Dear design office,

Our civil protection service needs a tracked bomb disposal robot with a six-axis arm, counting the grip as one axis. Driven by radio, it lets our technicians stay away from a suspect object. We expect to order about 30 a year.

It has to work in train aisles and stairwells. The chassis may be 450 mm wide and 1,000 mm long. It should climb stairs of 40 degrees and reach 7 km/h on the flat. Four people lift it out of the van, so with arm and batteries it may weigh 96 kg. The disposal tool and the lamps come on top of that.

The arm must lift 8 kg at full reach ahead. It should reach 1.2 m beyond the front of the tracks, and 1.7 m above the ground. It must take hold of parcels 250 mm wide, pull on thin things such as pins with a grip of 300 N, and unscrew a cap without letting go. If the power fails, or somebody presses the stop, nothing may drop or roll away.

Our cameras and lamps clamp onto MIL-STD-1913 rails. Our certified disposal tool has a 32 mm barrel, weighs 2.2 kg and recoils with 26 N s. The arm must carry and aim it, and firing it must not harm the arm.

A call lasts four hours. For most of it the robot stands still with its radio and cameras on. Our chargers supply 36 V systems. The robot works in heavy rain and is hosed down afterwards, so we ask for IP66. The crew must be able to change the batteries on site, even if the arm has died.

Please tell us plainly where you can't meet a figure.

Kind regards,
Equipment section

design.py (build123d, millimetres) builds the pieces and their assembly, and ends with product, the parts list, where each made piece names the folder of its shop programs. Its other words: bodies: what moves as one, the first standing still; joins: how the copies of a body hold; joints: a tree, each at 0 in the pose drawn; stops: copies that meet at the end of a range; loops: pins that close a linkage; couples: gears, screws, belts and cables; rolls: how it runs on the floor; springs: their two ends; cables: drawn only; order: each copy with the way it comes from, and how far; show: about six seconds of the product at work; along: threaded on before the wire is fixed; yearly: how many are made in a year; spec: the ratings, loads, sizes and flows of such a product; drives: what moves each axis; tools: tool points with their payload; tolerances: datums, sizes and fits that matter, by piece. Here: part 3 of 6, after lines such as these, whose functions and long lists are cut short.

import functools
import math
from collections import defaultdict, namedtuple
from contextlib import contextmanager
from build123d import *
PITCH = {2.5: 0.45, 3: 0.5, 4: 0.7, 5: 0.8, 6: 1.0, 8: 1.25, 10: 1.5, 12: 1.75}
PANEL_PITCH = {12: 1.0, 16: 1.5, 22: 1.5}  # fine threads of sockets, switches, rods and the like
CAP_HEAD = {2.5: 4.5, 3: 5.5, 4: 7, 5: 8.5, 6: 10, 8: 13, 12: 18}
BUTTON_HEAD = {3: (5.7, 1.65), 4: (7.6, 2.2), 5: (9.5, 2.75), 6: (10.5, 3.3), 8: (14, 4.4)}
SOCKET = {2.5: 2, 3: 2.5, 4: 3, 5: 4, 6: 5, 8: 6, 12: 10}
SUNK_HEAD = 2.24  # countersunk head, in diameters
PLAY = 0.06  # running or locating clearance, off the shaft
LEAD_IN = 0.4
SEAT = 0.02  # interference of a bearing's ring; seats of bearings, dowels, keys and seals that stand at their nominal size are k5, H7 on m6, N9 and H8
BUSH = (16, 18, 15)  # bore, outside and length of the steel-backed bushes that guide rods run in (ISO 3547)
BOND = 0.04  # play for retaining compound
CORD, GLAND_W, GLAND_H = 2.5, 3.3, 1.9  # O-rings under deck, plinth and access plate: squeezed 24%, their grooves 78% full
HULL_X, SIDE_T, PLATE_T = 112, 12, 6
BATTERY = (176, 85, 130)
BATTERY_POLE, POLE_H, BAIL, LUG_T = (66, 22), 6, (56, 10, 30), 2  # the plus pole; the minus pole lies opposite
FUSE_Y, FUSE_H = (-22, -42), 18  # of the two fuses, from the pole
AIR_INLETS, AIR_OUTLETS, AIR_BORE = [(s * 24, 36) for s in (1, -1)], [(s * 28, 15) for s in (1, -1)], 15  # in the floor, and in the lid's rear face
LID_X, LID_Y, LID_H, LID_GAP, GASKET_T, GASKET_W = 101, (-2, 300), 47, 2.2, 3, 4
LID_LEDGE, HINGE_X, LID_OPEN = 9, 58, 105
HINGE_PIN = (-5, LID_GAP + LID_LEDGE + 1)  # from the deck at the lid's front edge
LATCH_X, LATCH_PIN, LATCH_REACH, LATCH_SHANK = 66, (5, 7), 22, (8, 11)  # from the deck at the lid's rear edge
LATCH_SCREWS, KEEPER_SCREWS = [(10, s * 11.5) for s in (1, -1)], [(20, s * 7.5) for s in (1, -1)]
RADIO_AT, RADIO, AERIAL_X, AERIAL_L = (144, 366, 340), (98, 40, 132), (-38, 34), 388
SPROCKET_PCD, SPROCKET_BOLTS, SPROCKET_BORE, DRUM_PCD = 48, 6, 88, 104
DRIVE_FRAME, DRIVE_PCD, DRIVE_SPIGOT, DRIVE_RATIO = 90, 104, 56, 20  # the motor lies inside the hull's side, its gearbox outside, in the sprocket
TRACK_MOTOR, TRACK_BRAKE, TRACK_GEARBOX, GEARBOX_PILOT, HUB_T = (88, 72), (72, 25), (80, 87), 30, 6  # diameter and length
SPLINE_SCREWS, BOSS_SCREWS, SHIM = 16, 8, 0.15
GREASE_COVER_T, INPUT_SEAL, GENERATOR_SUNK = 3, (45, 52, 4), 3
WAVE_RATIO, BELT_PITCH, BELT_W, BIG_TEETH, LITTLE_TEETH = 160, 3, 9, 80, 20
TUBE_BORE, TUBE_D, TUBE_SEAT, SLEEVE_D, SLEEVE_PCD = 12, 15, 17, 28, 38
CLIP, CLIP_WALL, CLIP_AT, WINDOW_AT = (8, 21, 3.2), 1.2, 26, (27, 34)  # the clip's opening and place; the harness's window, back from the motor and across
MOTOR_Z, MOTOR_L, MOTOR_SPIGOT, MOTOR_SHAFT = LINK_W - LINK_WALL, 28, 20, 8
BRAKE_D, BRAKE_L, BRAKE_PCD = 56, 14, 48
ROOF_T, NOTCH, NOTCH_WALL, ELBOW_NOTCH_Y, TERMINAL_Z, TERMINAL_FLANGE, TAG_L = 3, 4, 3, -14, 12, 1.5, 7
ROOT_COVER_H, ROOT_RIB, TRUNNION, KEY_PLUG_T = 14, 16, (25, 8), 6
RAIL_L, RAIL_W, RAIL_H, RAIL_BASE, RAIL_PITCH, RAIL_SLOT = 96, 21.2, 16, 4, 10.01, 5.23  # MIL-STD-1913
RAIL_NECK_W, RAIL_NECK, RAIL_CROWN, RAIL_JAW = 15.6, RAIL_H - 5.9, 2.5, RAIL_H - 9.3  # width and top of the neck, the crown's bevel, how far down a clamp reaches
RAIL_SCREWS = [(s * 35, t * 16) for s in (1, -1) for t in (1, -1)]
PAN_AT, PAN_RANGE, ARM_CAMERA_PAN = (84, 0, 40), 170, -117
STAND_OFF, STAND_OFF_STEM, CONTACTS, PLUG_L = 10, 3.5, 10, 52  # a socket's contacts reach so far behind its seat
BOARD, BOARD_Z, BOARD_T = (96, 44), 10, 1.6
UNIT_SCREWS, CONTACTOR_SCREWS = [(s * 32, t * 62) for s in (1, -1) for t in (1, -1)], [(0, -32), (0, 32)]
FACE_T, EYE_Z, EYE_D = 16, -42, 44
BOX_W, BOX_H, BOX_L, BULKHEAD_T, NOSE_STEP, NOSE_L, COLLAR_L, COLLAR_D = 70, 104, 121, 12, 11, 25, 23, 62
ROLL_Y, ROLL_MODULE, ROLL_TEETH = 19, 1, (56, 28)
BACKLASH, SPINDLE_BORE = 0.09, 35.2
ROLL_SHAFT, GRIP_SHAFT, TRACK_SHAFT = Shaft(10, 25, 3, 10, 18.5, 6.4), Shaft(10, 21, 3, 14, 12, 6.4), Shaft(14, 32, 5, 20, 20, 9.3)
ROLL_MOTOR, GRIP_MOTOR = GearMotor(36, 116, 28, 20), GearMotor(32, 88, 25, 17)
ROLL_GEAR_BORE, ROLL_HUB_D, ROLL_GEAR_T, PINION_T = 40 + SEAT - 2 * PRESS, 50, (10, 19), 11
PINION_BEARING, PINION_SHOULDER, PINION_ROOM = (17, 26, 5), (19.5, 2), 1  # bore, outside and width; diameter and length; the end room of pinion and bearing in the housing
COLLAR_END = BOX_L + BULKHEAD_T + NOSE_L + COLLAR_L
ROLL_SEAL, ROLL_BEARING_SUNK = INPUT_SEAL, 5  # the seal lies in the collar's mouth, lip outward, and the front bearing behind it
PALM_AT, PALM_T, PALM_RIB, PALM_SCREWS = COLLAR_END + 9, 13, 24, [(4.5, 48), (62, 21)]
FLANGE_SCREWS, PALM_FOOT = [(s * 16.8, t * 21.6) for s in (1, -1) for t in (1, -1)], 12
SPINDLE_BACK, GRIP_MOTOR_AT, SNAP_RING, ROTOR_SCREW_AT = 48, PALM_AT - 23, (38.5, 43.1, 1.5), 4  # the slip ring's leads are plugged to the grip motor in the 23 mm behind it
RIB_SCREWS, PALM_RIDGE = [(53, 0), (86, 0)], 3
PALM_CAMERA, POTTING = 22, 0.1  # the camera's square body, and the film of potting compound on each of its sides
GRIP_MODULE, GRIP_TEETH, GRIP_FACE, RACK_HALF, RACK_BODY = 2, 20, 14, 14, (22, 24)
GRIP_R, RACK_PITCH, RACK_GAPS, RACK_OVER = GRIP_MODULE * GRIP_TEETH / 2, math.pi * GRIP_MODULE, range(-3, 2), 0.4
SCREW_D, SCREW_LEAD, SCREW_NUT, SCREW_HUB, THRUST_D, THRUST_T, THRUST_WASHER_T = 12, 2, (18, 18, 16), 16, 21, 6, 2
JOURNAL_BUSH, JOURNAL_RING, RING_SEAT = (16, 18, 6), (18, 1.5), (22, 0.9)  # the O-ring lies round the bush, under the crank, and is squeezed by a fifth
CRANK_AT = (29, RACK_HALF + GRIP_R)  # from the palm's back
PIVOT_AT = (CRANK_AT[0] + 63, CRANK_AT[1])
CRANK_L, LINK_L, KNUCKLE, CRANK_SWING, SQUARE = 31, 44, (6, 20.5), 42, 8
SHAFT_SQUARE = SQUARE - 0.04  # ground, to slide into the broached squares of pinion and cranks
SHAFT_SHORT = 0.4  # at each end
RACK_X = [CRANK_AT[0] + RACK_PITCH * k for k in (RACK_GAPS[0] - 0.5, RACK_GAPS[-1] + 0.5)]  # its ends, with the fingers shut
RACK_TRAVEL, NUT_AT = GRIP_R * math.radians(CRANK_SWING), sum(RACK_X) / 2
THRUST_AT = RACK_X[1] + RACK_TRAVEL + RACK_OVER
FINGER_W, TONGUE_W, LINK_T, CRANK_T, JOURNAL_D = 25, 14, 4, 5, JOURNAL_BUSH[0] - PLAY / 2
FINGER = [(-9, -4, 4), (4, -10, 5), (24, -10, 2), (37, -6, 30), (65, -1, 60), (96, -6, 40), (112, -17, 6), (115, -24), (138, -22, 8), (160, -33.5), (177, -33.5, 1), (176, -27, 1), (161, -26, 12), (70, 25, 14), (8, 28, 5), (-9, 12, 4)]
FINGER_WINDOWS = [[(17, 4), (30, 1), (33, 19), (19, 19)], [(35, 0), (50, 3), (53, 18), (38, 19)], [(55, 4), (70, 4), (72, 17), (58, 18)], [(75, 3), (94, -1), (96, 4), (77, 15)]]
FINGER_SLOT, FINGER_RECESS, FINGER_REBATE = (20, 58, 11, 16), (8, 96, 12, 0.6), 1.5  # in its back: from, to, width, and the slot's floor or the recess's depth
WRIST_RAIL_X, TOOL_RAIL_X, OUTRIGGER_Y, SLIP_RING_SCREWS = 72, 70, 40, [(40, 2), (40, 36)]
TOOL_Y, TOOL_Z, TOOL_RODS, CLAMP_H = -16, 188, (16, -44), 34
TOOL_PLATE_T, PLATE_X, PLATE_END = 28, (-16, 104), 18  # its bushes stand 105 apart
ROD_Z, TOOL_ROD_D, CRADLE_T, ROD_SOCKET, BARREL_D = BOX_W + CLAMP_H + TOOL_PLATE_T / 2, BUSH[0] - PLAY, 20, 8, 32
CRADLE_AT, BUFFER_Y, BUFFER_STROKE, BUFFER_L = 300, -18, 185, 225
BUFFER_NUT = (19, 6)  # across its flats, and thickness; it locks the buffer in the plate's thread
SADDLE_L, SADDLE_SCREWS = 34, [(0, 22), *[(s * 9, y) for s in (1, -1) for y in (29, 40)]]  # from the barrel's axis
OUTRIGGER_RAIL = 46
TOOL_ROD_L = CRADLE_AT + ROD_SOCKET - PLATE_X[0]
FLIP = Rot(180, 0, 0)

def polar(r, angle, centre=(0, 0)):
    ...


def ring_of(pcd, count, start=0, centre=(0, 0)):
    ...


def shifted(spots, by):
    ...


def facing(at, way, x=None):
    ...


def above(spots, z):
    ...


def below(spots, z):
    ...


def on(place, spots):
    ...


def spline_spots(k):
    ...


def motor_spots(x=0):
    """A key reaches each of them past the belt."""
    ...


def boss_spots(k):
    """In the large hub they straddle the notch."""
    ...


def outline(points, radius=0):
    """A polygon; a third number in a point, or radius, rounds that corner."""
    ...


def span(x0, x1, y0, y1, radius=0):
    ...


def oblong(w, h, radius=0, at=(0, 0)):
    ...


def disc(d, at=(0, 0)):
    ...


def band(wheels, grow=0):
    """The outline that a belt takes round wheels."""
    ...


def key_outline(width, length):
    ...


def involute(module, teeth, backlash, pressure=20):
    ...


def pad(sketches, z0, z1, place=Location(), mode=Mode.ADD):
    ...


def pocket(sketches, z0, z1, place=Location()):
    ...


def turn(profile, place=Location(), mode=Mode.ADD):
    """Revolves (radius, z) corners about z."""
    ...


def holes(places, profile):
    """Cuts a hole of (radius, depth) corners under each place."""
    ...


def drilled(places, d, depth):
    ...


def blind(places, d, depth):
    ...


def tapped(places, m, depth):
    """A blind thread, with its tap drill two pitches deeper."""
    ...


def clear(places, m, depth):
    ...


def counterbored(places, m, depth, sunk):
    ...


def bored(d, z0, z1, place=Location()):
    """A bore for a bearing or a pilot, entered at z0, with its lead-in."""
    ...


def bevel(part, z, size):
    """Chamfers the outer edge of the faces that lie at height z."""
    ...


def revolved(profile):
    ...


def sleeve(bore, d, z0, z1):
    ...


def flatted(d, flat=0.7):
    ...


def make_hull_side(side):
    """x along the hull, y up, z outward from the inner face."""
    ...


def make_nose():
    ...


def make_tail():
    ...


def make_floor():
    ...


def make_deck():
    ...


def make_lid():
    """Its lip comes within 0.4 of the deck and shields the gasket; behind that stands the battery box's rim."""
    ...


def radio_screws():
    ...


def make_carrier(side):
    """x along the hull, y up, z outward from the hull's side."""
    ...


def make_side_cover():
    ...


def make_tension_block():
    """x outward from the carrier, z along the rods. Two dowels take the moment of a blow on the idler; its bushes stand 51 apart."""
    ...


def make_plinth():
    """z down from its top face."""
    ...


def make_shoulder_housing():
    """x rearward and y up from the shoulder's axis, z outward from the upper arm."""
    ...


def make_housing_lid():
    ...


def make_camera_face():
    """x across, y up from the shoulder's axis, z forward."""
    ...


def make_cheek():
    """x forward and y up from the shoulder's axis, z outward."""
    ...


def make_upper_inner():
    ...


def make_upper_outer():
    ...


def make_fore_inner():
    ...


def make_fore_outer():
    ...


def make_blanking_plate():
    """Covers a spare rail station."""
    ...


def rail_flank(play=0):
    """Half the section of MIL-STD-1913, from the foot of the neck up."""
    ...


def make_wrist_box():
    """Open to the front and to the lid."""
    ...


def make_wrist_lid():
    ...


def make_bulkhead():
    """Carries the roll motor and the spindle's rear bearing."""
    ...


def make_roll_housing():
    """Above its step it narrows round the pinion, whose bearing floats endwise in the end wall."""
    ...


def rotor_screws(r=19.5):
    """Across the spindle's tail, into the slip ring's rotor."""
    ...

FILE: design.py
def make_roll_spindle():
    """Turns the palm and holds the grip motor; z along the hand. Its tail is relieved, so that bearings and gear slide up to their seats."""
    face, r, groove, bore = PALM_AT, (40 + SEAT) / 2, BOX_L - SNAP_RING[2] - 0.1, SPINDLE_BORE / 2
    shoulder, land = COLLAR_END - ROLL_BEARING_SUNK, ROLL_SEAL[0] / 2
    with BuildPart() as spindle:
        turn([(bore, SPINDLE_BACK + LEAD_IN), (bore + LEAD_IN, SPINDLE_BACK), (19.5, SPINDLE_BACK), (19.5, groove - 5), (r, groove - 3), (r, groove), (SNAP_RING[0] / 2, groove), (SNAP_RING[0] / 2, BOX_L), (r, BOX_L), (r, shoulder),
              (land - 0.7, shoulder), (land, shoulder + 1.5), (land, COLLAR_END + 1), (COLLAR_D / 2, COLLAR_END + 1), (COLLAR_D / 2, face - 1), (COLLAR_D / 2 - 1, face), (GRIP_MOTOR.spigot / 2, face), (GRIP_MOTOR.spigot / 2, GRIP_MOTOR_AT), (bore, GRIP_MOTOR_AT)])
        counterbored(above(ring_of(GRIP_MOTOR.pcd, 4, 45), face), 3, face - GRIP_MOTOR_AT, 4)
        drilled(above(FLANGE_SCREWS, face), 4, 8)
        drilled(above([(16, 0)], face), 3.1, face - GRIP_MOTOR_AT)  # for the camera's lead, which runs beside the motor
        clear(on(Pos(0, 0, SPINDLE_BACK), rotor_screws()), 3, 3)
    return spindle.part


def keyway(shaft):
    return span(0, shaft.key_to, -shaft.key_w / 2, shaft.key_w / 2)


def roll_gear_blank():
    """Its sleeve reaches the front bearing's inner ring, and stops on it."""
    teeth, hub, end = *ROLL_GEAR_T, NOSE_L + COLLAR_L - ROLL_BEARING_SUNK - 8
    bore, tip = ROLL_GEAR_BORE / 2, ROLL_MODULE * (ROLL_TEETH[0] / 2 + 1)
    return [(bore, 0), (tip, 0), (tip, teeth), (ROLL_HUB_D / 2, teeth), (ROLL_HUB_D / 2, hub), (21.8, hub), (21.8, end), (bore + 0.2, end), (bore + 0.2, hub + 1), (bore, hub)]


def make_roll_gear():
    """Shrunk on the spindle: 90 N m by friction."""
    with BuildPart() as gear:
        pad(involute(ROLL_MODULE, ROLL_TEETH[0], BACKLASH) - disc(ROLL_HUB_D - 2), 0, ROLL_GEAR_T[0])
        turn([(min(r, ROLL_HUB_D / 2), z) for r, z in roll_gear_blank() if z != ROLL_GEAR_T[0]])
    return gear.part


def pinion_journal():
    """From the teeth outward: the bearing's shoulder and seat."""
    shoulder, r, seat = PINION_SHOULDER[0] / 2, (PINION_BEARING[0] + SEAT / 2) / 2, PINION_T + PINION_SHOULDER[1]
    end, bore = seat + PINION_BEARING[2], ROLL_SHAFT.d / 2
    return [(shoulder, PINION_T), (shoulder, seat), (r, seat), (r, end - LEAD_IN), (r - LEAD_IN, end), (bore, end)]


def make_roll_pinion():
    """Its journal runs in a bearing of its own, which keeps the tooth force off the gearhead."""
    with BuildPart() as gear:
        pad(involute(ROLL_MODULE, ROLL_TEETH[1], BACKLASH), 0, PINION_T)
        turn([(ROLL_SHAFT.d / 2, PINION_T), *pinion_journal()])
        pocket([disc(ROLL_SHAFT.d), keyway(ROLL_SHAFT)], 0, pinion_journal()[-1][1])
    return gear.part


# ------------------------------------------------------------------ gripper: x from the palm's back, y toward the upper finger
def mirrored(points):
    return points + [(x, -y, *r) for x, y, *r in points[::-1]]


def make_palm_half(threaded):
    """z from the parting face. One half is tapped, the other takes the screws' heads."""
    edge = [(PIVOT_AT[0] + 9, 14), (PIVOT_AT[0] + 9, PIVOT_AT[1] + 9, 8.9), (PIVOT_AT[0] - 10, PIVOT_AT[1] + 9, 8.9), (74, 27, 4), (62, 29, 4), (55, 46, 14), (39, 61.5, 22), (14, 61.5, 10), (0, 50, 3), (0, 31)]
    rib = [(PIVOT_AT[0] + 9, 11), (60, 13, 20), (46, 16.5, 6), (PALM_FOOT, 16.5, 1.6), (PALM_FOOT, 29, 2.5), (0, 29)]
    (wide, deep), wing, end = [size / 2 + 0.1 for size in RACK_BODY], RACK_HALF + GRIP_MODULE + 0.6, THRUST_AT + THRUST_T
    both, ridge, camera = lambda spot: [spot, (spot[0], -spot[1])], PALM_RIB + PALM_RIDGE, PALM_CAMERA / 2 + POTTING
    with BuildPart() as palm:
        pad(outline(mirrored(edge)), 0, PALM_T)
        pad(outline(mirrored(rib)), PALM_T, PALM_RIB)
        bevel(palm, PALM_RIB, 1.5)
        pad(outline(mirrored([(PIVOT_AT[0] + 4, 4.5, 2), (76, 4.5, 6), (68, 7.5, 4), (46, 7.5, 2)])), PALM_RIB, ridge)
        pocket([disc(GRIP_MODULE * (GRIP_TEETH + 2) + 1.4, s) for s in both(CRANK_AT)] + [span(4, THRUST_AT + 2.5, -wing, wing, 2.6)], 0, GRIP_FACE / 2 + 0.3)
        pocket([span(-5, end - 3, -wide, wide), span(end - 7, end, -13.6, 13.6, 2.6)], 0, deep)  # guides the rack, and holds the thrust bearing
        pocket(span(-5, 84, -4.5, 4.5), 0, 4.5)
        pocket(span(-5, 78, -2.6, 2.6, 2.55), 0, 18.5)  # way for the camera's lead
        pocket(span(76, PIVOT_AT[0] + 20, -camera, camera, 3.2), 0, camera)
        pocket([span(76, PIVOT_AT[0] + 20, *sorted((s * 17, s * 60)), 5.5) for s in (1, -1)], 0, TONGUE_W / 2 + 0.2)
        pocket([disc(JOURNAL_BUSH[1], s) for s in both(CRANK_AT)], 0, PALM_T)
        pocket([disc(RING_SEAT[0], s) for s in both(CRANK_AT)], PALM_T - RING_SEAT[1], PALM_T)
        drilled(above(both(PIVOT_AT), PALM_T), 8, PALM_T)
        spots = [s for spot in PALM_SCREWS for s in both(spot)]
        drilled(above(spots, PALM_T), 3, PALM_T) if threaded else clear(above(spots, PALM_T), 3, PALM_T)
        clear([facing((0, y, z), (-1, 0, 0)) for z, y in FLANGE_SCREWS if z > 0], 4, PALM_FOOT)
        drilled(above(RIB_SCREWS[:1], ridge), 3, ridge - 18.5)
        drilled(above(RIB_SCREWS[1:], ridge), 3, ridge - camera)
    return palm.part


def make_rack():
    """Toothed on both sides, as it stands with the fingers shut. It is slid sideways onto the screw, and the nut floats in its window."""
    tip, root, flank_slope = RACK_HALF + GRIP_MODULE, RACK_HALF - 1.25 * GRIP_MODULE, math.tan(math.radians(20))
    gap = lambda y: RACK_PITCH / 4 + BACKLASH / 2 + (y - RACK_HALF) * flank_slope
    wide, deep = (size / 2 for size in RACK_BODY)
    with BuildPart() as rack:
        pad(span(*RACK_X, -wide, wide), -deep, deep)
        pad(span(*RACK_X, -tip, tip), -GRIP_FACE / 2, GRIP_FACE / 2)
        pocket([outline([(CRANK_AT[0] + RACK_PITCH * k + t * gap(y), s * y) for y, t in ((root, -1), (root, 1), (tip, 1), (tip, -1))]) for k in RACK_GAPS for s in (1, -1)], -deep, deep)
        pocket(span(0, 60, -SCREW_D / 2 - 0.3, SCREW_D / 2 + 0.3), -SCREW_D / 2 - 0.3, deep)
        pocket(oblong(SCREW_NUT[0] + 0.1, SCREW_NUT[1] + 0.2, 2.1, (NUT_AT, 0)), -SCREW_NUT[2] / 2 - 0.1, deep)
    return rack.part


def grip_pinion_blank(stock=0):
    journal = JOURNAL_D / 2 + stock
    return [(journal, GRIP_FACE / 2), (journal, PALM_T + 0.3 - LEAD_IN - stock), (JOURNAL_D / 2 - LEAD_IN, PALM_T + 0.3)]


def make_grip_pinion():
    """Its two ground journals run in steel-backed bushes: 6.5 kN press on them with 34 MPa, of the 140 that they bear. 60 N m bend its teeth to 330 MPa."""
    with BuildPart() as pinion:
        pad(involute(GRIP_MODULE, GRIP_TEETH, BACKLASH), -GRIP_FACE / 2, GRIP_FACE / 2)
        for face in (Location(), FLIP):
            turn([(0, GRIP_FACE / 2), *grip_pinion_blank(), (0, PALM_T + 0.3)], face)
        pocket(oblong(SQUARE, SQUARE), -20, 20)
    return pinion.part


def make_crank_shaft():
    """It ends short of the cranks' faces, so that its screws clamp them on the pinion."""
    half = PALM_T + 0.3 + LINK_T + 0.5 + CRANK_T - SHAFT_SHORT
    with BuildPart() as shaft:
        pad(oblong(SHAFT_SQUARE, SHAFT_SQUARE), -half, half)
        tapped(above([(0, 0)], half) + below([(0, 0)], -half), 5, 10)
    return shaft.part


def make_crank():
    with BuildPart() as crank:
        pad(band([((0, 0), 12.5), ((CRANK_L, 0), 6)]), LINK_T + 0.5, LINK_T + 0.5 + CRANK_T)
        pad(disc(22), 0, LINK_T + 0.5)
        pocket(oblong(SQUARE, SQUARE), 0, 20)
        drilled(above([(CRANK_L, 0)], 20), 6, 20)
    return crank.part


def make_finger_link():
    with BuildPart() as link:
        pad(band([((0, 0), 6), ((LINK_L, 0), 6)]), 0, LINK_T)
        drilled(above([(0, 0), (LINK_L, 0)], LINK_T), 6, LINK_T)
    return link.part


def make_pin(d, length, screw):
    """A headed pivot pin, kept by a button screw in its far end; z from its middle."""
    r, half = (d - PLAY / 2) / 2, length / 2
    with BuildPart() as pin:
        turn([(0, -half - 3), (r + 2.5, -half - 3), (r + 3, -half - 2.5), (r + 3, -half), (r, -half), (r, half - 0.2), (r - 0.2, half), (0, half)])
        tapped(above([(0, 0)], half), screw, 10)
    return pin.part


def finger_back():
    """On the slanted part of a finger's back, at its tip end; x toward the root."""
    (x0, y0, _), (x1, y1, _) = FINGER[12:14]
    return facing((x0, y0, 0), (y1 - y0, x0 - x1, 0), (x1 - x0, y1 - y0, 0))


def make_finger():
    """From its pivot, shut."""
    root, tip = outline([(-20, -20), (14, -20), (14, 8, 5.5), (8, 13, 5.5), (-20, 13)]), outline([(102, -40), (190, -40), (190, 30), (102, 30)])
    with BuildPart() as finger:
        pad(outline(FINGER), -FINGER_W / 2, FINGER_W / 2)
        for s in (1, -1):
            pocket(root, s * TONGUE_W / 2, s * FINGER_W)
            pocket(tip, s * (FINGER_W / 2 - FINGER_REBATE), s * FINGER_W)
        pocket([outline(w, 2.6) for w in FINGER_WINDOWS], -FINGER_W, FINGER_W)  # corners rounded for a 5 mm cutter
        drilled(above([(0, 0)], FINGER_W), 8, 2 * FINGER_W)
        drilled(above([KNUCKLE], FINGER_W), 6, 2 * FINGER_W)
        for (start, end, width, _), floor, place in ((FINGER_SLOT, FINGER_SLOT[3], facing((0, 0, 0), (0, 1, 0), (1, 0, 0))), (FINGER_RECESS, -FINGER_RECESS[3], finger_back())):
            pocket(span(start, end, -width / 2, width / 2, 4), floor, 40, place)
        blind(on(finger_back(), above([(x, 0) for x in range(27, 68, 10)], 0)), 3.4, 4)  # for finger attachments
        inner = outline(FINGER).outer_wire()
        notches = [inner.distance_to_with_closest_points(Vector(x, -12))[1] for x in range(44, 93, 4)]
        pocket([disc(5.2, (at.X, at.Y - 1.9)) for at in notches], -FINGER_W, FINGER_W)  # serrated
    return finger.part


# ------------------------------------------------------------------ disruptor mount, in the hand's frame
def clamp_screws():
    return [(TOOL_RAIL_X + s * 14, 0) for s in (1, -1)]


def make_tool_plate():
    """Stands on the rail clamp, guides the two rods and holds the buffer; z from its face."""
    x, (rear, front), (high, low), t = TOOL_RAIL_X, PLATE_X, TOOL_RODS, TOOL_PLATE_T
    a, b = rear + PLATE_END, front - PLATE_END
    ends = lambda y: [facing((rear, y, t / 2), (-1, 0, 0)), facing((front, y, t / 2), (1, 0, 0))]
    with BuildPart() as plate:
        pad(outline([(rear, low - 13), (front, low - 13), (front, 30), (x + 24, 70), (x - 24, 70), (x - 34, high + 13, 8), (rear, high + 13)], 3), 0, t)
        pocket([outline([(a, low - 20), (b, low - 20), (b, BUFFER_Y + 9, 5.5), (a, BUFFER_Y + 9, 5.5)]), outline([(a, 7, 5.5), (36, 7, 5.5), (36, 50), (a, 50)]), oblong(36, 12, 5.5, (x, 56))], 0, t)
        counterbored(above(clamp_screws(), t), 5, t, t - 14)
        drilled(ends(high)[:1] + ends(low), BUSH[1], PLATE_END + 6)
        drilled(ends(high)[1:], BUSH[1], front - 30)
        drilled(ends(BUFFER_Y)[:1], 16, PLATE_END + 6)
        drilled(ends(BUFFER_Y)[1:], 16.5, PLATE_END + 6)
        counterbored(below([(x + s * 14, OUTRIGGER_Y) for s in (1, -1)], 0), 5, t, t - 14)
    return plate.part


def make_tool_outrigger():
    """Carries a spare rail out over the disruptor; x along the hand, y outward from the plate, z up."""
    near, far = OUTRIGGER_RAIL - 20, OUTRIGGER_RAIL + 22
    with BuildPart() as arm:
        pad(outline([(-23, 0), (23, 0), (23, 10, 8), (43, near, 3), (43, far, 3), (-43, far, 3), (-43, near, 3), (-23, 10, 8)]), -6, 6)
        pocket(outline([(-7, 12), (7, 12), (14, near + 10), (-14, near + 10)], 4), -6, 6)
        drilled(above(shifted(RAIL_SCREWS, (0, OUTRIGGER_RAIL)), 6), 4, 12)
        tapped([facing((s * 14, 0, 0), (0, -1, 0)) for s in (1, -1)], 5, 12.5)
    return arm.part


def make_tool_rod():
    """Its front end stands in a socket of the cradle."""
    with BuildPart() as rod:
        pad(disc(TOOL_ROD_D), 0, TOOL_ROD_L)
        tapped(above([(0, 0)], TOOL_ROD_L), 8, 16)
        tapped(below([(0, 0)], 0), 6, 14)
    return rod.part


def tool_spots():
    """In the roll frame: the disruptor's axis and the two rods."""
    return (BOX_W / 2 - TOOL_Z, TOOL_Y - ROLL_Y), [(BOX_W / 2 - ROD_Z, y - ROLL_Y) for y in TOOL_RODS]


def buffer_spot():
    return BOX_W / 2 - ROD_Z, BUFFER_Y - ROLL_Y


def aimer_screws():
    (x, y), _ = tool_spots()
    return [(x + 46 + s * 13, y + 1 + t * 13) for s in (1, -1) for t in (1, -1)]


def make_tool_cradle():
    """A slit clamp round the barrel, on the ends of the two rods."""
    (x, y), (top, low) = tool_spots()
    with BuildPart() as cradle:
        pad(outline([(top[0] + 12, top[1] + 14, 10), (x + 22, y + 46, 6), (x + 16, y + 54, 3), (x - 16, y + 54, 3), (x - 28, y + 14, 10), (x - 28, y - 24, 4), (x - 14, y - 28, 4), (x - 14, y - 52, 3), (x + 14, y - 52, 3), (x + 14, y - 30, 6),
                     (low[0] + 12, low[1] - 14, 10)]), 0, CRADLE_T)
        pocket([disc(BARREL_D, (x, y)), span(x - 2.2, x + 2.2, y - 60, y)], 0, CRADLE_T)
        counterbored(above([buffer_spot()], CRADLE_T), 6, CRADLE_T, 6)
        counterbored(above([top, low], CRADLE_T), 8, CRADLE_T, 6)
        for at in (top, low):
            bored(BUSH[0], 0, ROD_SOCKET, Pos(*at))
        clear(above(aimer_screws() + shifted(SADDLE_SCREWS, (x, y)), CRADLE_T), 3, CRADLE_T)
        pocket(band([((x + 23, y + 37), 3), ((top[0] - 14, y + 37), 3)]), CRADLE_T - 3, CRADLE_T)
        clear([facing((x - 14, y - 41, CRADLE_T / 2), (-1, 0, 0))], 6, 12)
        drilled([facing((x + 2, y - 41, CRADLE_T / 2), (-1, 0, 0))], 6, 12)
    return cradle.part


def make_cradle_saddle():
    """Lengthens the barrel's seat behind the cradle; x and y from the barrel's axis."""
    half = [(13, 6), (20, 14), (20, 40), (13, 48)]
    with BuildPart() as saddle:
        pad(outline(half + [(-x, y) for x, y in half[::-1]]), 0, SADDLE_L)
        pocket(disc(BARREL_D + 0.2), 0, SADDLE_L)
        tapped(above(SADDLE_SCREWS, SADDLE_L), 3, 7)
        tapped([facing((0, half[-1][1], SADDLE_L - 14), (0, 1, 0))], 4, 8)  # for a sight
    return saddle.part


def make_board(size, screws):
    with BuildPart() as board:
        pad(oblong(*size, 2), 0, BOARD_T)
        drilled(above(screws, BOARD_T), 3.2, BOARD_T)
    return board.part


# ------------------------------------------------------------------ bought parts: their outsides only
def make_screw(standard, m, length):
    r, tip = m / 2, 0.12 * m
    shank = [(0, -length), (r - tip, -length), (r, tip - length)]
    if standard == "ISO4762":
        top, head = m, [(r, 0), (CAP_HEAD[m] / 2, 0), (CAP_HEAD[m] / 2, 0.9 * m), (CAP_HEAD[m] / 2 - 0.1 * m, m)]
    elif standard == "ISO7380":
        d, top = BUTTON_HEAD[m]
        head = [(r, 0), (d / 2, 0), (d / 2, 0.15 * top), (0.42 * d, 0.62 * top), (0.27 * d, top)]
    else:
        top, head = 0, [(r, r - SUNK_HEAD * r), (SUNK_HEAD * r, 0)]
    with BuildPart() as screw:
        turn(shank + head + [(0, top)])
        pocket(outline(ring_of(SOCKET[m] * (1.15 if standard == "ISO4762" else 0.94), 6)), top - 0.42 * m, top)
    return screw.part


def make_nut(m, across, height, insert=0):
    corner = across / math.cos(math.radians(30)) / 2
    with BuildPart() as nut:
        pad(outline(ring_of(2 * corner, 6)), 0, height)
        turn([(0, 0), (across / 2, 0), (corner, 0.14 * m), (corner, height - 0.14 * m), (across / 2, height), (0, height)], mode=Mode.INTERSECT)
        if insert:
            turn([(0, height), (0.47 * across, height), (0.4 * across, height + insert), (0, height + insert)])
        pocket(disc(m), 0, height + insert)
    return nut.part


def make_stud(m, length):
    return revolved([(0, -length), (m / 2 - 0.6, -length), (m / 2, 0.6 - length), (m / 2, 0), (0, 0)])


def make_bush(bore, d, length):
    return revolved([(bore / 2, 0), (d / 2 - 0.3, 0), (d / 2 + SEAT / 2, 0.6), (d / 2 + SEAT / 2, length), (bore / 2 + 0.2, length), (bore / 2, length - 0.2)])


def make_ring(bore, od, width, inner, flange=None):
    """One ring of a sealed bearing; the outer one carries the balls and seals."""
    split_r, land = bore / 2 + 0.16 * (od - bore), od / 2 - 0.16 * (od - bore)
    if inner:
        return revolved(sleeve(bore, 2 * split_r, 0, width))
    rim = [(od / 2, width - flange[1]), (flange[0] / 2, width - flange[1]), (flange[0] / 2, width)] if flange else [(od / 2, width)]
    return revolved([(split_r + 0.05, 0.3), (land, 0.3), (land, 0), (od / 2, 0), *rim, (land, width), (land, width - 0.3), (split_r + 0.05, width - 0.3)])


def make_plain_ring(bore, od, width):
    return revolved(sleeve(bore, od, 0, width))


def make_circlip(groove, od, width):
    with BuildPart() as clip:
        pad(disc(od) - disc(groove) - span(0, od, -2, 2), 0, width)
    return clip.part


def make_o_ring(bore, cord):
    with BuildPart() as ring:
        Torus((bore + cord) / 2, cord / 2)
    return ring.part


def make_laid_o_ring(line):
    """An O-ring as it lies in its groove."""
    path = line.outer_wire()
    with BuildPart() as ring:
        sweep(Plane(path.position_at(0), z_dir=path.tangent_at(0)) * disc(CORD), path)
    return ring.part


def make_dowel(d, length):
    return revolved([(0, 0), (d / 2 - 0.4, 0), (d / 2, 0.6), (d / 2, length - 0.6), (d / 2 - 0.4, length), (0, length)])


def make_key(width, length):
    with BuildPart() as key:
        pad(key_outline(width, length), 0, width)
    return key.part


def make_spacer(length, stud):
    """Hexagon spacer M3, male below and female above."""
    with BuildPart() as spacer:
        pad(outline(ring_of(5.5 / math.cos(math.radians(30)), 6)), 0, length)
        pad(disc(3), -stud, 0)
        drilled(above([(0, 0)], length), 3, 6.5)
    return spacer.part


def make_friction_shim(k):
    with BuildPart() as shim:
        turn(sleeve(k.boss_bore + 0.4, k.boss - 1, 0, SHIM))
        clear(above(boss_spots(k), SHIM), k.boss_screw, SHIM)
    return shim.part


def make_flexspline(k):
    r, wall, top = k.teeth_d / 2 - 0.1, 0.8, k.cup + k.spline_w - 0.6
    with BuildPart() as cup:
        turn([(k.boss_bore / 2, 0), (k.boss / 2, 0), (k.boss / 2, 0.6), (r - 3, 0.6), (r, 3.6), (r, top), (r - wall, top), (r - wall, 4), (r - 3.4, 0.6 + wall), (k.boss / 2, 0.6 + wall), (k.boss / 2, k.boss_t), (k.boss_bore / 2, k.boss_t)])
        clear(above(boss_spots(k), k.boss_t), k.boss_screw, k.boss_t)
    return cup.part


def make_circular_spline(k):
    with BuildPart() as ring:
        turn(sleeve(k.teeth_d, k.spline_d, 0, k.spline_w))
        clear(above(spline_spots(k), k.spline_w), k.screw, k.spline_w)
    return ring.part


def make_wave_generator(k):
    r, rim, face = k.teeth_d / 2 - 0.95, k.spline_w - 0.6, k.spline_w - GENERATOR_SUNK
    with BuildPart() as plug:
        turn([(SLEEVE_D / 2, 0), (r, 0), (r, rim), (r - 1.5, rim), (r - 1.5, face), (SLEEVE_D / 2, face)])
        with Locations((0, 0, face - 0.5)), PolarLocations(r - 4, 23):
            Sphere(2)
        drilled(above(ring_of(SLEEVE_PCD, 4), face), 3, face)
    return plug.part


def pulley_r(teeth):
    return teeth * BELT_PITCH / (2 * math.pi) - 0.38


def toothed(teeth):
    r, step = pulley_r(teeth), 360 / teeth
    return outline([polar(at, step * (k + part)) for k in range(teeth) for at, part in ((r, -0.17), (r, 0.17), (r - 1.2, 0.33), (r - 1.2, 0.67))])


def make_big_pulley():
    with BuildPart() as pulley:
        pad(toothed(BIG_TEETH), 0, BELT_W + 1)
        pocket(disc(SLEEVE_D), 0, BELT_W + 1)
        counterbored(above(ring_of(SLEEVE_PCD, 4), BELT_W + 1), 3, BELT_W + 1, 3.2)
    return pulley.part


def make_little_pulley():
    with BuildPart() as pulley:
        pad(toothed(LITTLE_TEETH), 0, BELT_W + 1)
        pad(disc(22), -0.8, 0)
        pad(disc(22), BELT_W + 1, BELT_W + 1.8)
        pocket(flatted(MOTOR_SHAFT + BOND), -1, BELT_W + 2)
    return pulley.part


def make_belt(k):
    """A plain band on the pulleys' tips."""
    wheels = [((0, 0), pulley_r(BIG_TEETH)), ((k.centres, 0), pulley_r(LITTLE_TEETH))]
    with BuildPart() as belt:
        pad(band(wheels, 1.2) - band(wheels), 0, BELT_W)
    return belt.part


def make_motor_stator(k):
    """Flat brushless motor; its face is z = 0."""
    r, bore = k.motor_d / 2, MOTOR_SHAFT / 2 + 0.05
    with BuildPart() as motor:
        turn([(bore, -MOTOR_L), (r - 1, -MOTOR_L), (r, 1 - MOTOR_L), (r, -1), (r - 1, 0), (MOTOR_SPIGOT / 2, 0), (MOTOR_SPIGOT / 2, 2), (bore, 2), (bore, -8), (0.6 * r, -8), (0.6 * r, 4 - MOTOR_L), (bore, 4 - MOTOR_L)])
        drilled(above(motor_spots(), 0), 4, 7.2)
        drilled(below(ring_of(BRAKE_PCD, 3), -MOTOR_L), 3, 7)
    return motor.part


def make_motor_rotor(k):
    with BuildPart() as rotor:
        pad(flatted(MOTOR_SHAFT), -MOTOR_L - BRAKE_L + 2, 21)
        pad(disc(MOTOR_SHAFT), -MOTOR_L, 4)
        pad(disc(0.6 * k.motor_d - 1), 4.2 - MOTOR_L, -8.2)
        pocket(outline(ring_of(4 / math.cos(math.radians(30)), 6, 30)), 16, 21)
    return rotor.part


def make_key_plug():
    with BuildPart() as plug:
        turn([(0, -KEY_PLUG_T), (5.4, -KEY_PLUG_T), (6, 0.6 - KEY_PLUG_T), (6, 0), (0, 0)])
        pocket(outline(ring_of(6 / math.cos(math.radians(30)), 6)), -4, 0)
    return plug.part


def make_brake_body():
    with BuildPart() as brake:
        turn([(7, 0), (BRAKE_D / 2, 0), (BRAKE_D / 2, BRAKE_L), (7, BRAKE_L), (7, 5), (19.5, 5), (19.5, 2), (7, 2)])
        counterbored(above(ring_of(BRAKE_PCD, 3), BRAKE_L), 3, BRAKE_L, 3.5)
    return brake.part


def make_brake_disc():
    with BuildPart() as rotor:
        turn([(0, 0.5), (6.9, 0.5), (6.9, 2.1), (19, 2.1), (19, 4.9), (6.9, 4.9), (6.9, 11), (0, 11)])
        pocket(flatted(MOTOR_SHAFT), 0, BRAKE_L)
    return rotor.part


def make_encoder_ring():
    return revolved([((TUBE_D + BOND) / 2, 0), (8.8, 0), (8.8, 1), (13.5, 1), (13.5, 6), ((TUBE_D + BOND) / 2, 6)])


def make_cable_clip():
    length, wide, high = CLIP
    with BuildPart() as clip:
        pad(oblong(length, wide + 2 * CLIP_WALL), 0, high + 2 * CLIP_WALL)
        pocket(oblong(2 * length, wide), CLIP_WALL, CLIP_WALL + high)
    return clip.part


def make_block(w, d, h, radius=2):
    with BuildPart() as block:
        pad(oblong(w, d, radius), 0, h)
    return block.part


def make_gear_motor(size, shaft):
    """Brushless motor with a planetary gearhead; its face is z = 0."""
    (d, length, pcd, spigot), bore = size, shaft.d / 2 + 0.05
    r = d / 2
    with BuildPart() as motor:
        turn([(0, -length), (r - 3, -length), (r - 3, 8 - length), (r - 0.5, 8 - length), (r - 0.5, -42), (r, -42), (r, 0), (spigot / 2, 0), (spigot / 2, 2), (bore, 2), (bore, -8.9), (6.1, -8.9), (6.1, -12), (0, -12)])
        drilled(above(ring_of(pcd, 4, 45), 0), 3, 8.5)
    return motor.part


def key_seat(shaft):
    return facing((shaft.d / 2 - 0.6 * shaft.key_w, 0, shaft.key_at), (1, 0, 0), (0, 1, 0))


def make_keyed_shaft(shaft, collar=12):
    with BuildPart() as output:
        pad(disc(shaft.d - SEAT), -11.9, shaft.length)
        pad(disc(collar), -11.9, -9)
        pocket(key_outline(shaft.key_w, shaft.key_l), 0, shaft.key_w, key_seat(shaft))
    return output.part


def make_lead_screw():
    """Tr 12 x 2, its ends machined by its maker; z from the palm's back. The thread is left plain."""
    hub, collar, back = SCREW_HUB / 2, RACK_X[0] - RACK_OVER, GRIP_MOTOR_AT - PALM_AT + 2.5
    with BuildPart() as screw:
        turn([(0, back), (hub, back), (hub, THRUST_WASHER_T), (THRUST_D / 2, THRUST_WASHER_T), (THRUST_D / 2, collar), (SCREW_D / 2, collar), (SCREW_D / 2, THRUST_AT), (4, THRUST_AT), (4, THRUST_AT + THRUST_T), (0, THRUST_AT + THRUST_T)])
        pocket([disc(GRIP_SHAFT.d), keyway(GRIP_SHAFT)], back, back + GRIP_SHAFT.length - 1)
    return screw.part

def make_lead_screw_nut():
    length, wide, deep = SCREW_NUT
    with BuildPart() as nut:
        pad(oblong(wide, length, 2.2, (0, NUT_AT)), -deep / 2, deep / 2, facing((0, 0, 0), (1, 0, 0), (0, 1, 0)))
        pocket(disc(SCREW_D + 0.1), 0, 60)
    return nut.part


def make_buffer_body():
    """z along the hand."""
    front = CRADLE_AT - BUFFER_STROKE
    rear = front - BUFFER_L
    return revolved([(0, rear), (7, rear), (7, PLATE_X[0] - BUFFER_NUT[1] - 2), (8, PLATE_X[0] - BUFFER_NUT[1] - 1), (8, front - 8), (10, front - 8), (10, front), (5.05, front), (5.05, rear + 6), (0, rear + 6)])


def make_buffer_rod():
    with BuildPart() as rod:
        pad(disc(10), CRADLE_AT - BUFFER_STROKE - 30, CRADLE_AT)
        drilled(above([(0, 0)], CRADLE_AT), 6, 14)
    return rod.part


def make_slip_ring_body():
    """z along the roll axis from the spindle's end; its foot stands on the wrist box's wall."""
    foot = BOX_W / 2 - 6
    with BuildPart() as ring:
        turn([(0, -36), (12, -36), (12, -1), (5.05, -1), (5.05, -30), (0, -30)])
        pad(span(8, foot, -8, 8), -13, -3)
        pad(span(foot - 3, foot, -22, 22), -13, -3)
        clear([facing((foot - 3, y - ROLL_Y, x - SPINDLE_BACK), (-1, 0, 0)) for x, y in SLIP_RING_SCREWS], 3, 3)
    return ring.part


def make_slip_ring_rotor():
    r = (SPINDLE_BORE - PLAY) / 2
    with BuildPart() as rotor:
        turn([(0, -29.9), (5, -29.9), (5, 0), (r, 0), (r, 2 * ROTOR_SCREW_AT), (0, 2 * ROTOR_SCREW_AT)])
        drilled(rotor_screws(), 3, 9.5)
    return rotor.part


def make_track_motor():
    """Motor and brake in line; its face is z = 0."""
    (d, length), (brake_d, brake_l), bore, spigot = TRACK_MOTOR, TRACK_BRAKE, TRACK_SHAFT.d / 2 + 0.05, (DRIVE_SPIGOT - PLAY) / 2
    with BuildPart() as motor:
        pad(oblong(DRIVE_FRAME, DRIVE_FRAME, 5) - disc(d - 4), -14, 0)
        turn([(0, -length - brake_l), (brake_d / 2, -length - brake_l), (brake_d / 2, -length), (d / 2, -length), (d / 2, 0), (spigot, 0), (spigot, 3), (bore, 3), (bore, -8.9), (12.1, -8.9), (12.1, -12), (0, -12)])
        drilled(above(ring_of(DRIVE_PCD, 4, 45), 0), 6, 14)
    return motor.part


def make_gearbox_case():
    """Two planetary stages and a sealed flange output; z outward from the hull's side."""
    (d, length), spigot = TRACK_GEARBOX, (DRIVE_SPIGOT - PLAY) / 2
    with BuildPart() as case:
        pad(oblong(DRIVE_FRAME, DRIVE_FRAME, 5) - disc(d - 4), 0, 10)
        turn([(12.05, -6), (spigot - LEAD_IN, -6), (spigot, LEAD_IN - 6), (spigot, 0), (d / 2, 0), (d / 2, length - 5), (d / 2 - 1, length - 4), (32.05, length - 4), (32.05, length - 25.9), (34.1, length - 25.9), (34.1, length - 30), (6.05, length - 30),
              (6.05, 26), (12.05, 26)])
        clear(above(ring_of(DRIVE_PCD, 4, 45), 10), 6, 10)
    return case.part


def make_gearbox_input():
    with BuildPart() as sun:
        turn([(0, -6), (12, -6), (12, 25.9), (6, 25.9), (6, TRACK_GEARBOX[1] - 30), (0, TRACK_GEARBOX[1] - 30)])
        pocket([disc(TRACK_SHAFT.d), keyway(TRACK_SHAFT)], -6, TRACK_SHAFT.length - SIDE_T + 1)
    return sun.part


def make_gearbox_output():
    face, pilot = TRACK_GEARBOX[1], (GEARBOX_PILOT - PLAY) / 2
    with BuildPart() as flange:
        turn([(0, face - 29.9), (34, face - 29.9), (34, face - 26), (32, face - 26), (32, face), (pilot, face), (pilot, face + 4), (pilot - 1, face + 5), (0, face + 5)])
        drilled(above(ring_of(SPROCKET_PCD, SPROCKET_BOLTS), face), 6, 13)
    return flange.part


def battery_poles():
    return [(s * BATTERY_POLE[0], BATTERY_POLE[1]) for s in (1, -1)]


def make_battery():
    """With its carrying bail. The plus pole has a square boss."""
    w, d, h = BATTERY
    with BuildPart() as battery:
        pad(oblong(w, d, 4), 0, h)
        pad([oblong(12, 12, 1, BATTERY_POLE), disc(12, battery_poles()[1])], h, h + POLE_H)
        drilled(above(battery_poles(), h + POLE_H), 5, 10)
        pad(span(-BAIL[0] / 2, BAIL[0] / 2, h - 8, h + BAIL[2], 8) - span(5 - BAIL[0] / 2, BAIL[0] / 2 - 5, h - 8, h + BAIL[2] - 6, 4), -BAIL[1] / 2, BAIL[1] / 2, Plane.XZ.location)
    return battery.part


def make_fuse_block():
    """z = 0 lies on the pole."""
    with BuildPart() as block:
        pad(band([((0, 0), 6), ((0, FUSE_Y[0]), 6)]), 0, LUG_T)
        pad(span(-10, 10, FUSE_Y[1] - 10, FUSE_Y[0] + 10, 3), 0, 4)
        pad([oblong(18, 18, 2, (0, y)) for y in FUSE_Y], 4, FUSE_H)
        clear(above([(0, 0)], LUG_T), 5, LUG_T)
    return block.part


def make_pole_lug():
    """Its sleeved barrel points to -y."""
    with BuildPart() as lug:
        pad(band([((0, 0), 6), ((0, -12), 4)]), 0, LUG_T)
        pad(disc(9, (0, 3)), 11, 20, Plane.XZ.location)
        clear(above([(0, 0)], LUG_T), 5, LUG_T)
    return lug.part


def make_pole_boot():
    """Grips the screw's head, and reaches down to the battery's top."""
    with BuildPart() as boot:
        turn([(9, -POLE_H), (10.5, -POLE_H), (10.5, 7), (8.5, 9), (0, 9), (0, LUG_T + 5), (4.15, LUG_T + 5), (4.15, LUG_T + 0.3), (9, LUG_T + 0.3)])
        pocket(span(-6.2, 6.2, -12, -6), -POLE_H, LUG_T + 0.3)
    return boot.part


def make_feed_through():
    """z = 0 lies on the wall's inner face."""
    return revolved([(0, -20), (5, -20), (5, -9), (6, -9), (6, 0), (9, 0), (9, 9), (7.5, 10.5), (0, 10.5)])


def make_air_plug():
    with BuildPart() as plug:
        turn([(AIR_BORE / 2, -PLATE_T), (11, -PLATE_T), (11, 0), (13.5, 0), (13.5, 7), (12.5, 8), (0, 8), (0, 6.5), (AIR_BORE / 2, 6.5)])
        pocket([oblong(30, 9), oblong(9, 30)], 1.5, 6.5)
    return plug.part


def make_fuse_holder():
    with BuildPart() as holder:
        turn([(0, -42), (6.5, -42), (6.5, -10), (8, -10), (8, 0), (10, 0), (10, 3), (0, 3)])
        pad(outline([polar(9 - 0.6 * (k % 2), 15 * k) for k in range(24)]), 3, 14)
    return holder.part


def make_finned_unit(h):
    with BuildPart() as box:
        pad(oblong(78, 136, 4), 0, 3)
        pad(oblong(78, 108, 4), 3, h)
        pocket([oblong(5, 120, 0, (x, 0)) for x in range(-30, 31, 10)], h - 8, h)
        clear(above(UNIT_SCREWS, 3), 4, 3)
    return box.part


def make_contactor():
    with BuildPart() as relay:
        pad(band([((0, -32), 7), ((0, 32), 7)]), 0, 3)
        pad(disc(46), 0, 52)
        pad([disc(8, (s * 12, t * 10)) for s in (1, -1) for t in (1, -1)], 52, 62)
        clear(above(CONTACTOR_SCREWS, 3), 4, 3)
    return relay.part


def make_panel_switch(mushroom):
    """z = 0 is the guard's floor."""
    head = [(14.5, 12), (8, 12), (8, 20), (19.5, 20), (20, 26), (15, 31), (0, 33)] if mushroom else [(14.5, 14), (11, 16), (0, 16)]
    with BuildPart() as switch:
        turn([(0, -48), (9.5, -48), (9.5, -18), (11, -18), (11, 0), (14.5, 0)] + head)
        if not mushroom:
            pad(oblong(34, 9, 3), 16, 30)
    return switch.part


def make_capped_socket(m):
    """Sealed payload socket with its screw cap."""
    with BuildPart() as socket:
        turn([(0, -CONTACTS), (m / 2 - 2.5, -CONTACTS), (m / 2 - 2.5, -4.4), (m / 2, -4.4), (m / 2, 0), (12, 0), (12, 3), (10, 3), (10, 9), (0, 9)])
        pad(outline([polar(14.5 - k % 2, 15 * k) for k in range(24)]), 9, 20)
    return socket.part


def make_gland():
    return revolved([(2.5, -5.5), (8, -5.5), (8, 0), (11, 0), (11, 5), (9, 5), (9, 8), (10.5, 8), (10.5, 18), (6, 23), (2.5, 23)])


def make_lead_plug():
    with BuildPart() as plug:
        turn([(0, -CONTACTS), (3.5, -CONTACTS), (3.5, -4.4), (6, -4.4), (6, 0), (11, 0), (13, 2), (13, 24), (10, 36), (10, PLUG_L - 2), (5, PLUG_L), (0, PLUG_L)])
        pad(outline(ring_of(24, 6)), 39, PLUG_L - 4)
        pocket([disc(3, at) for at in ring_of(27, 10, 18)], 5, 22)
    return plug.part


def make_stand_off():
    """Holds a socket's contacts outside the link's wall, so that its wires have room to turn in front of the reducer."""
    with BuildPart() as piece:
        pad(outline(ring_of(19 / math.cos(math.radians(30)), 6)), 0, 5)
        turn([(0, -STAND_OFF_STEM), (6, -STAND_OFF_STEM), (6, 0), (9, 0), (9, STAND_OFF), (0, STAND_OFF)])
        holes([Pos(0, 0, STAND_OFF)], [(6, 0), (6, 6), (4.5, 6), (4.5, STAND_OFF + STAND_OFF_STEM)])
    return piece.part


def make_terminal():
    return revolved([(0, -9), (1.6, -9), (2, -8.6), (2, 0), (5, 0), (5, 2), (4, 2), (4, 3.5), (5.5, 3.5), (5.5, 11.5), (3.5, 13), (0, 13)])


def make_terminal_bush():
    return revolved([(2.05, 0.1 - NOTCH_WALL), (3.45, 0.1 - NOTCH_WALL), (3.45, 0), (5.5, 0), (5.5, TERMINAL_FLANGE), (2.05, TERMINAL_FLANGE)])


def make_solder_tag():
    with BuildPart() as tag:
        pad([disc(8), span(0, TAG_L, -1.5, 1.5, 1)], 0, 0.5)
        pocket(disc(4.3), 0, 0.5)
    return tag.part


def make_lamp(d, depth):
    return revolved([(0, -depth), (d / 2, -depth), (d / 2, 0), (d / 2 + 1, 0), (d / 2 + 1, 0.8), (d / 4, 2), (0, 2.3)])


def make_drive_camera():
    return revolved([(0, 0), ((EYE_D - BOND) / 2, 0), ((EYE_D - BOND) / 2, FACE_T), (18, FACE_T), (15, FACE_T - 5), (8, FACE_T - 5), (6, FACE_T - 3), (0, FACE_T - 2)])


def make_gripper_camera():
    with BuildPart() as camera:
        pad(oblong(PALM_CAMERA, PALM_CAMERA, 3.4), 0, 21)
        turn([(0, 21), (10.5, 21), (10.5, 27), (8, 27), (7, 25), (0, 25)])
    return camera.part


def rail_jaws(top, side=1, way=1):
    """A quick-release clamp on a MIL-STD-1913 rail, with its cam lever on that side, laid back (1) or forward (-1); x along the rail."""
    groove, blade = rail_flank(0.3), [(1, 33), (-20, 35, 40), (-50, 27, 1), (-49, 23.5, 1), (-22, 29.5, 30), (-3, 23)]
    pad(oblong(42, 32, 3), RAIL_JAW, top)
    pad(span(-16, 16, *sorted((side * 16, side * 22)), 2), 10, 20)
    pad(disc(13, (0, side * 27)), 9, 21)
    pad(outline([(way * x, side * y, *r) for x, y, *r in blade][:: side * way]), 11, 19)
    pocket(outline(groove + [(-y, z) for y, z in groove[::-1]]), -150, 150, facing((0, 0, 0), (1, 0, 0), (0, 1, 0)))


def cross_bolt(y=-16):
    """It lies in the rail's middle slot."""
    return facing((0, y, RAIL_H - 0.4), (0, -1, 0))


def make_rail_clamp():
    with BuildPart() as clamp:
        rail_jaws(CLAMP_H)
        drilled(above([(s * 14, 0) for s in (1, -1)], CLAMP_H), 5, 14)
        drilled([cross_bolt()], 5.2, 16 + RAIL_W / 2)
        drilled([cross_bolt()], 5, 38)
    return clamp.part


def make_camera_base(lever):
    """Holds the pan motor; x forward."""
    along = facing((0, 0, 0), (1, 0, 0), (0, 1, 0))
    with BuildPart() as base:
        pad(oblong(42, 33, 3, (0, 23.5)), -28, 110, along)
        pocket([oblong(2, 3, 0, (s * 21, z)) for s in (1, -1) for z in (16, 24, 32)], -24, 106, along)
        pocket(oblong(44, 35, 0, (0, 23.5)) - oblong(41, 32, 2.5, (0, 23.5)), 56, 56.8, along)  # the seam between motor and electronics
        pad([disc(4, (s * 16, z)) for s in (1, -1) for z in (12, 35)], 110, 111, along)
        pad([disc(4, (x, s * 15.5)) for s in (1, -1) for x in (51, 62)], 40, 41)
        pad(outline(ring_of(19, 6, 0, (0, 26))), -36, -28, along)  # the lead's gland
        turn([(0, 36), (7, 36), (7, 39), (4, 42), (0, 42)], facing((0, 0, 26), (-1, 0, 0)))
        turn([(0, -12), (9.1, -12), (9.1, -8), (7.05, -8), (7.05, 0), (0, 0)], Pos(*PAN_AT), Mode.SUBTRACT)
        rail_jaws(22, -1, lever)
    return base.part


def make_camera_head(neck):
    """From the top of its base; x is the way it looks."""
    head = facing((0, 0, neck), (1, 0, 0), (0, 1, 0))
    with BuildPart() as camera:
        turn([(0, -11.9), (9, -11.9), (9, -8.1), (7, -8.1), (7, 0.1), (17, 0.1), (17, neck), (0, neck)])
        pad(oblong(54, 62, 6, (0, 31)), -42, 42, head)
        pocket([oblong(2, 3, 0, (s * 27, z)) for s in (1, -1) for z in range(11, 52, 8)], -38, 36, head)
        pocket(oblong(56, 64, 0, (0, 31)) - oblong(53, 61, 5.5, (0, 31)), 37, 37.8, head)  # the seam of its front plate
        pocket(oblong(34, 40, 12, (0, 31)), 36, 42, head)
        pad([disc(5, (s * 20, z)) for s in (1, -1) for z in (7, 55)], 42, 43, head)
    return camera.part


def make_spotlight():
    """x is the way it shines."""
    lamp, side = facing((0, 0, 76), (1, 0, 0), (0, 1, 0)), facing((0, 0, 0), (0, -1, 0), (1, 0, 0))
    with BuildPart() as light:
        turn([(0, 8), (18, 8), (28, 18), (32, 36), (32, 56), (29, 68), (25, 72), (22, 72), (21, 68), (6, 60), (4, 64), (0, 65)], lamp)
        pocket([oblong(12, 3, 0, (s * 30, y)) for y in range(-15, 16, 6) for s in (1, -1)], 8, 58, lamp)  # cooling fins above and below
        pad(outline([(-12, 18), (16, 18), (48, 48), (26, 50)]), -11, 11, side)
        pad(disc(10, (26, 38)), -14, 14, side)  # head and nut of its tilt screw
        rail_jaws(22)
    return light.part


def make_radio():
    """z up from its bottom."""
    w, d, h = RADIO
    front = facing((0, 0, 0), (0, -1, 0), (1, 0, 0))
    with BuildPart() as radio:
        pad(outline([(-w / 2, 0), (w / 2 - 4, 0), (w / 2 - 4, h - 52), (w / 2, h - 46), (w / 2, h), (-w / 2, h)], 4), -d / 2, d / 2, front)
        pocket([span(-w / 2 + (30 if z < 50 else 0), w, z, z + 4) for z in range(8, h - 6, 9)], d / 2 - 3, d / 2, front)
        drilled(on(front, above(shifted(radio_screws(), (-RADIO_AT[0], -RADIO_AT[2])), d / 2)), 6, 12)
        drilled(above([(x, 0) for x in AERIAL_X], h), 10, 9)
    return radio.part


def make_aerial():
    spring = [(9.5 - k % 2 * 1.5, 16 + 4 * k) for k in range(13)]
    collar = [(10, 66), (10, 86), (8.5, 88), (8.5, 112), (11, 114), (11, 126), (10, 127)]
    return revolved([(0, -7), (5, -7), (5, 0), (8, 0), (8, 14)] + spring + collar + [(10, AERIAL_L - 24), (11.5, AERIAL_L - 24), (11.5, AERIAL_L - 2), (9.5, AERIAL_L), (0, AERIAL_L)])


def make_hinge_leaf(on_lid):
    """x along the pin, y rearward, from the deck at the lid's front edge. The deck's leaf has the pin, and a bar on which the open lid leans."""
    along, stop = facing((0, 0, 0), (1, 0, 0), (0, 1, 0)), lambda start: Pos(*HINGE_PIN) * Rot(0, 0, LID_OPEN) * span(start, 8, 2, 5)
    z, y = (LID_GAP + LID_LEDGE, 11) if on_lid else (0, -16)
    with BuildPart() as leaf:
        pad(oblong(36, 14, 2, (0, y)), z, z + 3)
        if on_lid:
            pad([disc(8, HINGE_PIN), span(HINGE_PIN[0], 5, z, z + 3)], -8.9, 8.9, along)
            pocket(disc(4 + PLAY, HINGE_PIN), -9, 9, along)
        else:
            for x0, x1 in (-18, -9), (9, 18):
                pad([disc(8, HINGE_PIN), span(-10, -4, 0, HINGE_PIN[1]), stop(0)], x0, x1, along)
            pad([disc(4, HINGE_PIN), stop(3.8)], -9, 9, along)
        clear(above([(s * 11, y) for s in (1, -1)], z + 3), 4, 3)
    return leaf.part


def make_latch_base():
    """x rearward from the lid's face, y up from the deck."""
    with BuildPart() as base:
        pad(span(1, 17, 0, 2), -15, 15)
        for z0, z1 in (-6, -3.6), (3.6, 6):
            pad([disc(7.6, LATCH_PIN), span(1.4, 8.6, 0, LATCH_PIN[1])], z0, z1)
        pad(disc(3, LATCH_PIN), -6, 6)
        clear([facing((back, 2, across), (0, 1, 0)) for back, across in LATCH_SCREWS], 3, 2)
    return base.part


def keeper_ledge(low):
    """Its top is an arc about the latch's pin, so that the lid's pull can't turn the hook off it."""
    return disc(2 * LATCH_REACH, LATCH_PIN) & span(0, LATCH_SHANK[0], low, 40)


def make_latch_hook():
    front, back = LATCH_SHANK
    with BuildPart() as hook:
        pad([outline([(5, 3.4), (back, 9), (back, 46, 1.4), (front, 46, 1.4), (front, 38), (2.5, 32), (2.5, 7)]) - keeper_ledge(13), disc(7.6, LATCH_PIN)], -3.5, 3.5)
        pocket(outline([(2, 20), (4.5, 20), (4.5, 28.9), (2, 30.1)]), -4, 4)  # a ramp draws the lid onto its gasket
        pocket(disc(3 + PLAY, LATCH_PIN), -4, 4)
    return hook.part


def make_latch_keeper():
    with BuildPart() as keeper:
        pad(span(0, 2, 15, 28), -11, 11)
        pad(keeper_ledge(24) - outline([(5.8, 29.1), (9, 27.6), (9, 30)]), -4.5, 4.5)
        clear([facing((2, up, across), (1, 0, 0)) for up, across in KEEPER_SCREWS], 3, 2)
    return keeper.part


def make_disruptor():
    """A certified tool, bought whole: only its outside is drawn."""
    r = BARREL_D / 2
    return revolved([(0, -70), (26, -70), (29, -67), (29, -18), (27, -16), (27, 22), (19, 34), (19, 84), (21, 86), (21, 104), (r + 1, 110), (r + 1, 250), (r, 252), (r, 322), (11, 322), (11, 338), (0, 338)])


def make_tool_muzzle():
    with BuildPart() as muzzle:
        turn([(0, 340), (11, 340), (11, 322), (25, 322), (25, 340), (19, 344), (19, 384), (20.5, 386), (20.5, 428), (16, 438), (9, 438), (9, 430), (0, 430)])
        holes([facing((*polar(20.5, a), z), (*polar(1, a), 0)) for a in range(0, 360, 60) for z in (394, 406, 418)], [(3, 0), (3, 2.5)])
    return muzzle.part


def make_aimer():
    with BuildPart() as box:
        pad(oblong(38, 40, 4), 0, 30)
        pad([disc(11, (10, 5)), disc(8, (10, -7))], 30, 34)
        pad([disc(4, (x, s * 16)) for x in (-13, 0, 13) for s in (1, -1)], 30, 31)
        drilled(below([(s * 13, t * 13) for s in (1, -1) for t in (1, -1)], 0), 3, 8)
    return box.part


# ------------------------------------------------------------------ the list of pieces
PIECES, MAKERS, PLACES, BODIES, JOINS, STEPS = {}, {}, defaultdict(list), defaultdict(list, chassis=[]), [], [[]]
JOINTS, COUPLES, DRIVES, STOPS, SPRINGS, LOOPS = [], [], [], [], [], []
ALUMINIUM, STRONG, STAINLESS, STEEL = "aluminium 6061-T6", "aluminium 7075-T6", "stainless steel 303", "alloy steel 42CrMo4"  # the steel bar comes quenched and tempered, yield 900 MPa to 16 mm
PAINT, BLACK, BRIGHT, BARE = "#9a9480 paint", "#1c1c1e paint", "stainless steel", "aluminium"  # RAL 7048 and black, over anodising


def thread(m, start, end, male=False, pitches=PITCH):
    return {"male": male, "d": m, "pitch": pitches[m], "from": list(start), "to": list(end)}


def panel_thread(m, z0, z1, male=True):
    return [thread(m, (0, 0, z0), (0, 0, z1), male, PANEL_PITCH)]


def threads(m, spots, z0, z1):
    return [thread(m, (x, y, z0), (x, y, z1)) for x, y in spots]


def made(name, material, finish, maker, *sizes, **more):
    PIECES[name], MAKERS[name] = {"folder": name.lower().replace(" ", "_").replace("-", "_"), "material": material, "finish": finish, **more}, functools.partial(maker, *sizes)


def bought(name, sold_as, material, finish, grams, maker, *sizes, **more):
    PIECES[name], MAKERS[name] = {"bought": sold_as, "finish": finish, **({"material": material, "grams": grams} if material else {}), **more}, functools.partial(maker, *sizes)


def bearing(name, sold_as, bore, od, width, grams=None, flange=None):
    for ring, share in (("inner", 0.35), ("outer", 0.65)):
        bought(f"{name} {ring} ring", sold_as, grams and "bearing steel", "bright steel", grams and round(share * grams), make_ring, bore, od, width, ring == "inner", flange)


for hand, side in (("left", 1), ("right", -1)):
    made(f"Hull side {hand}", ALUMINIUM, PAINT, make_hull_side, side)
    made(f"Wheel carrier {hand}", ALUMINIUM, PAINT, make_carrier, side)
for name, maker in {"Floor": make_floor, "Nose": make_nose, "Tail": make_tail, "Deck": make_deck, "Battery lid": make_lid, "Side cover": make_side_cover, "Tension block": make_tension_block,
                    "Plinth": make_plinth, "Shoulder housing": make_shoulder_housing, "Housing lid": make_housing_lid, "Camera face": make_camera_face, "Cheek": make_cheek,
                    "Upper arm inner half": make_upper_inner, "Upper arm outer half": make_upper_outer, "Forearm inner half": make_fore_inner, "Forearm outer half": make_fore_outer, "Blanking plate": make_blanking_plate,
                    "Wrist box": make_wrist_box, "Wrist lid": make_wrist_lid, "Bulkhead": make_bulkhead, "Roll housing": make_roll_housing}.items():
    made(name, ALUMINIUM, PAINT, maker)
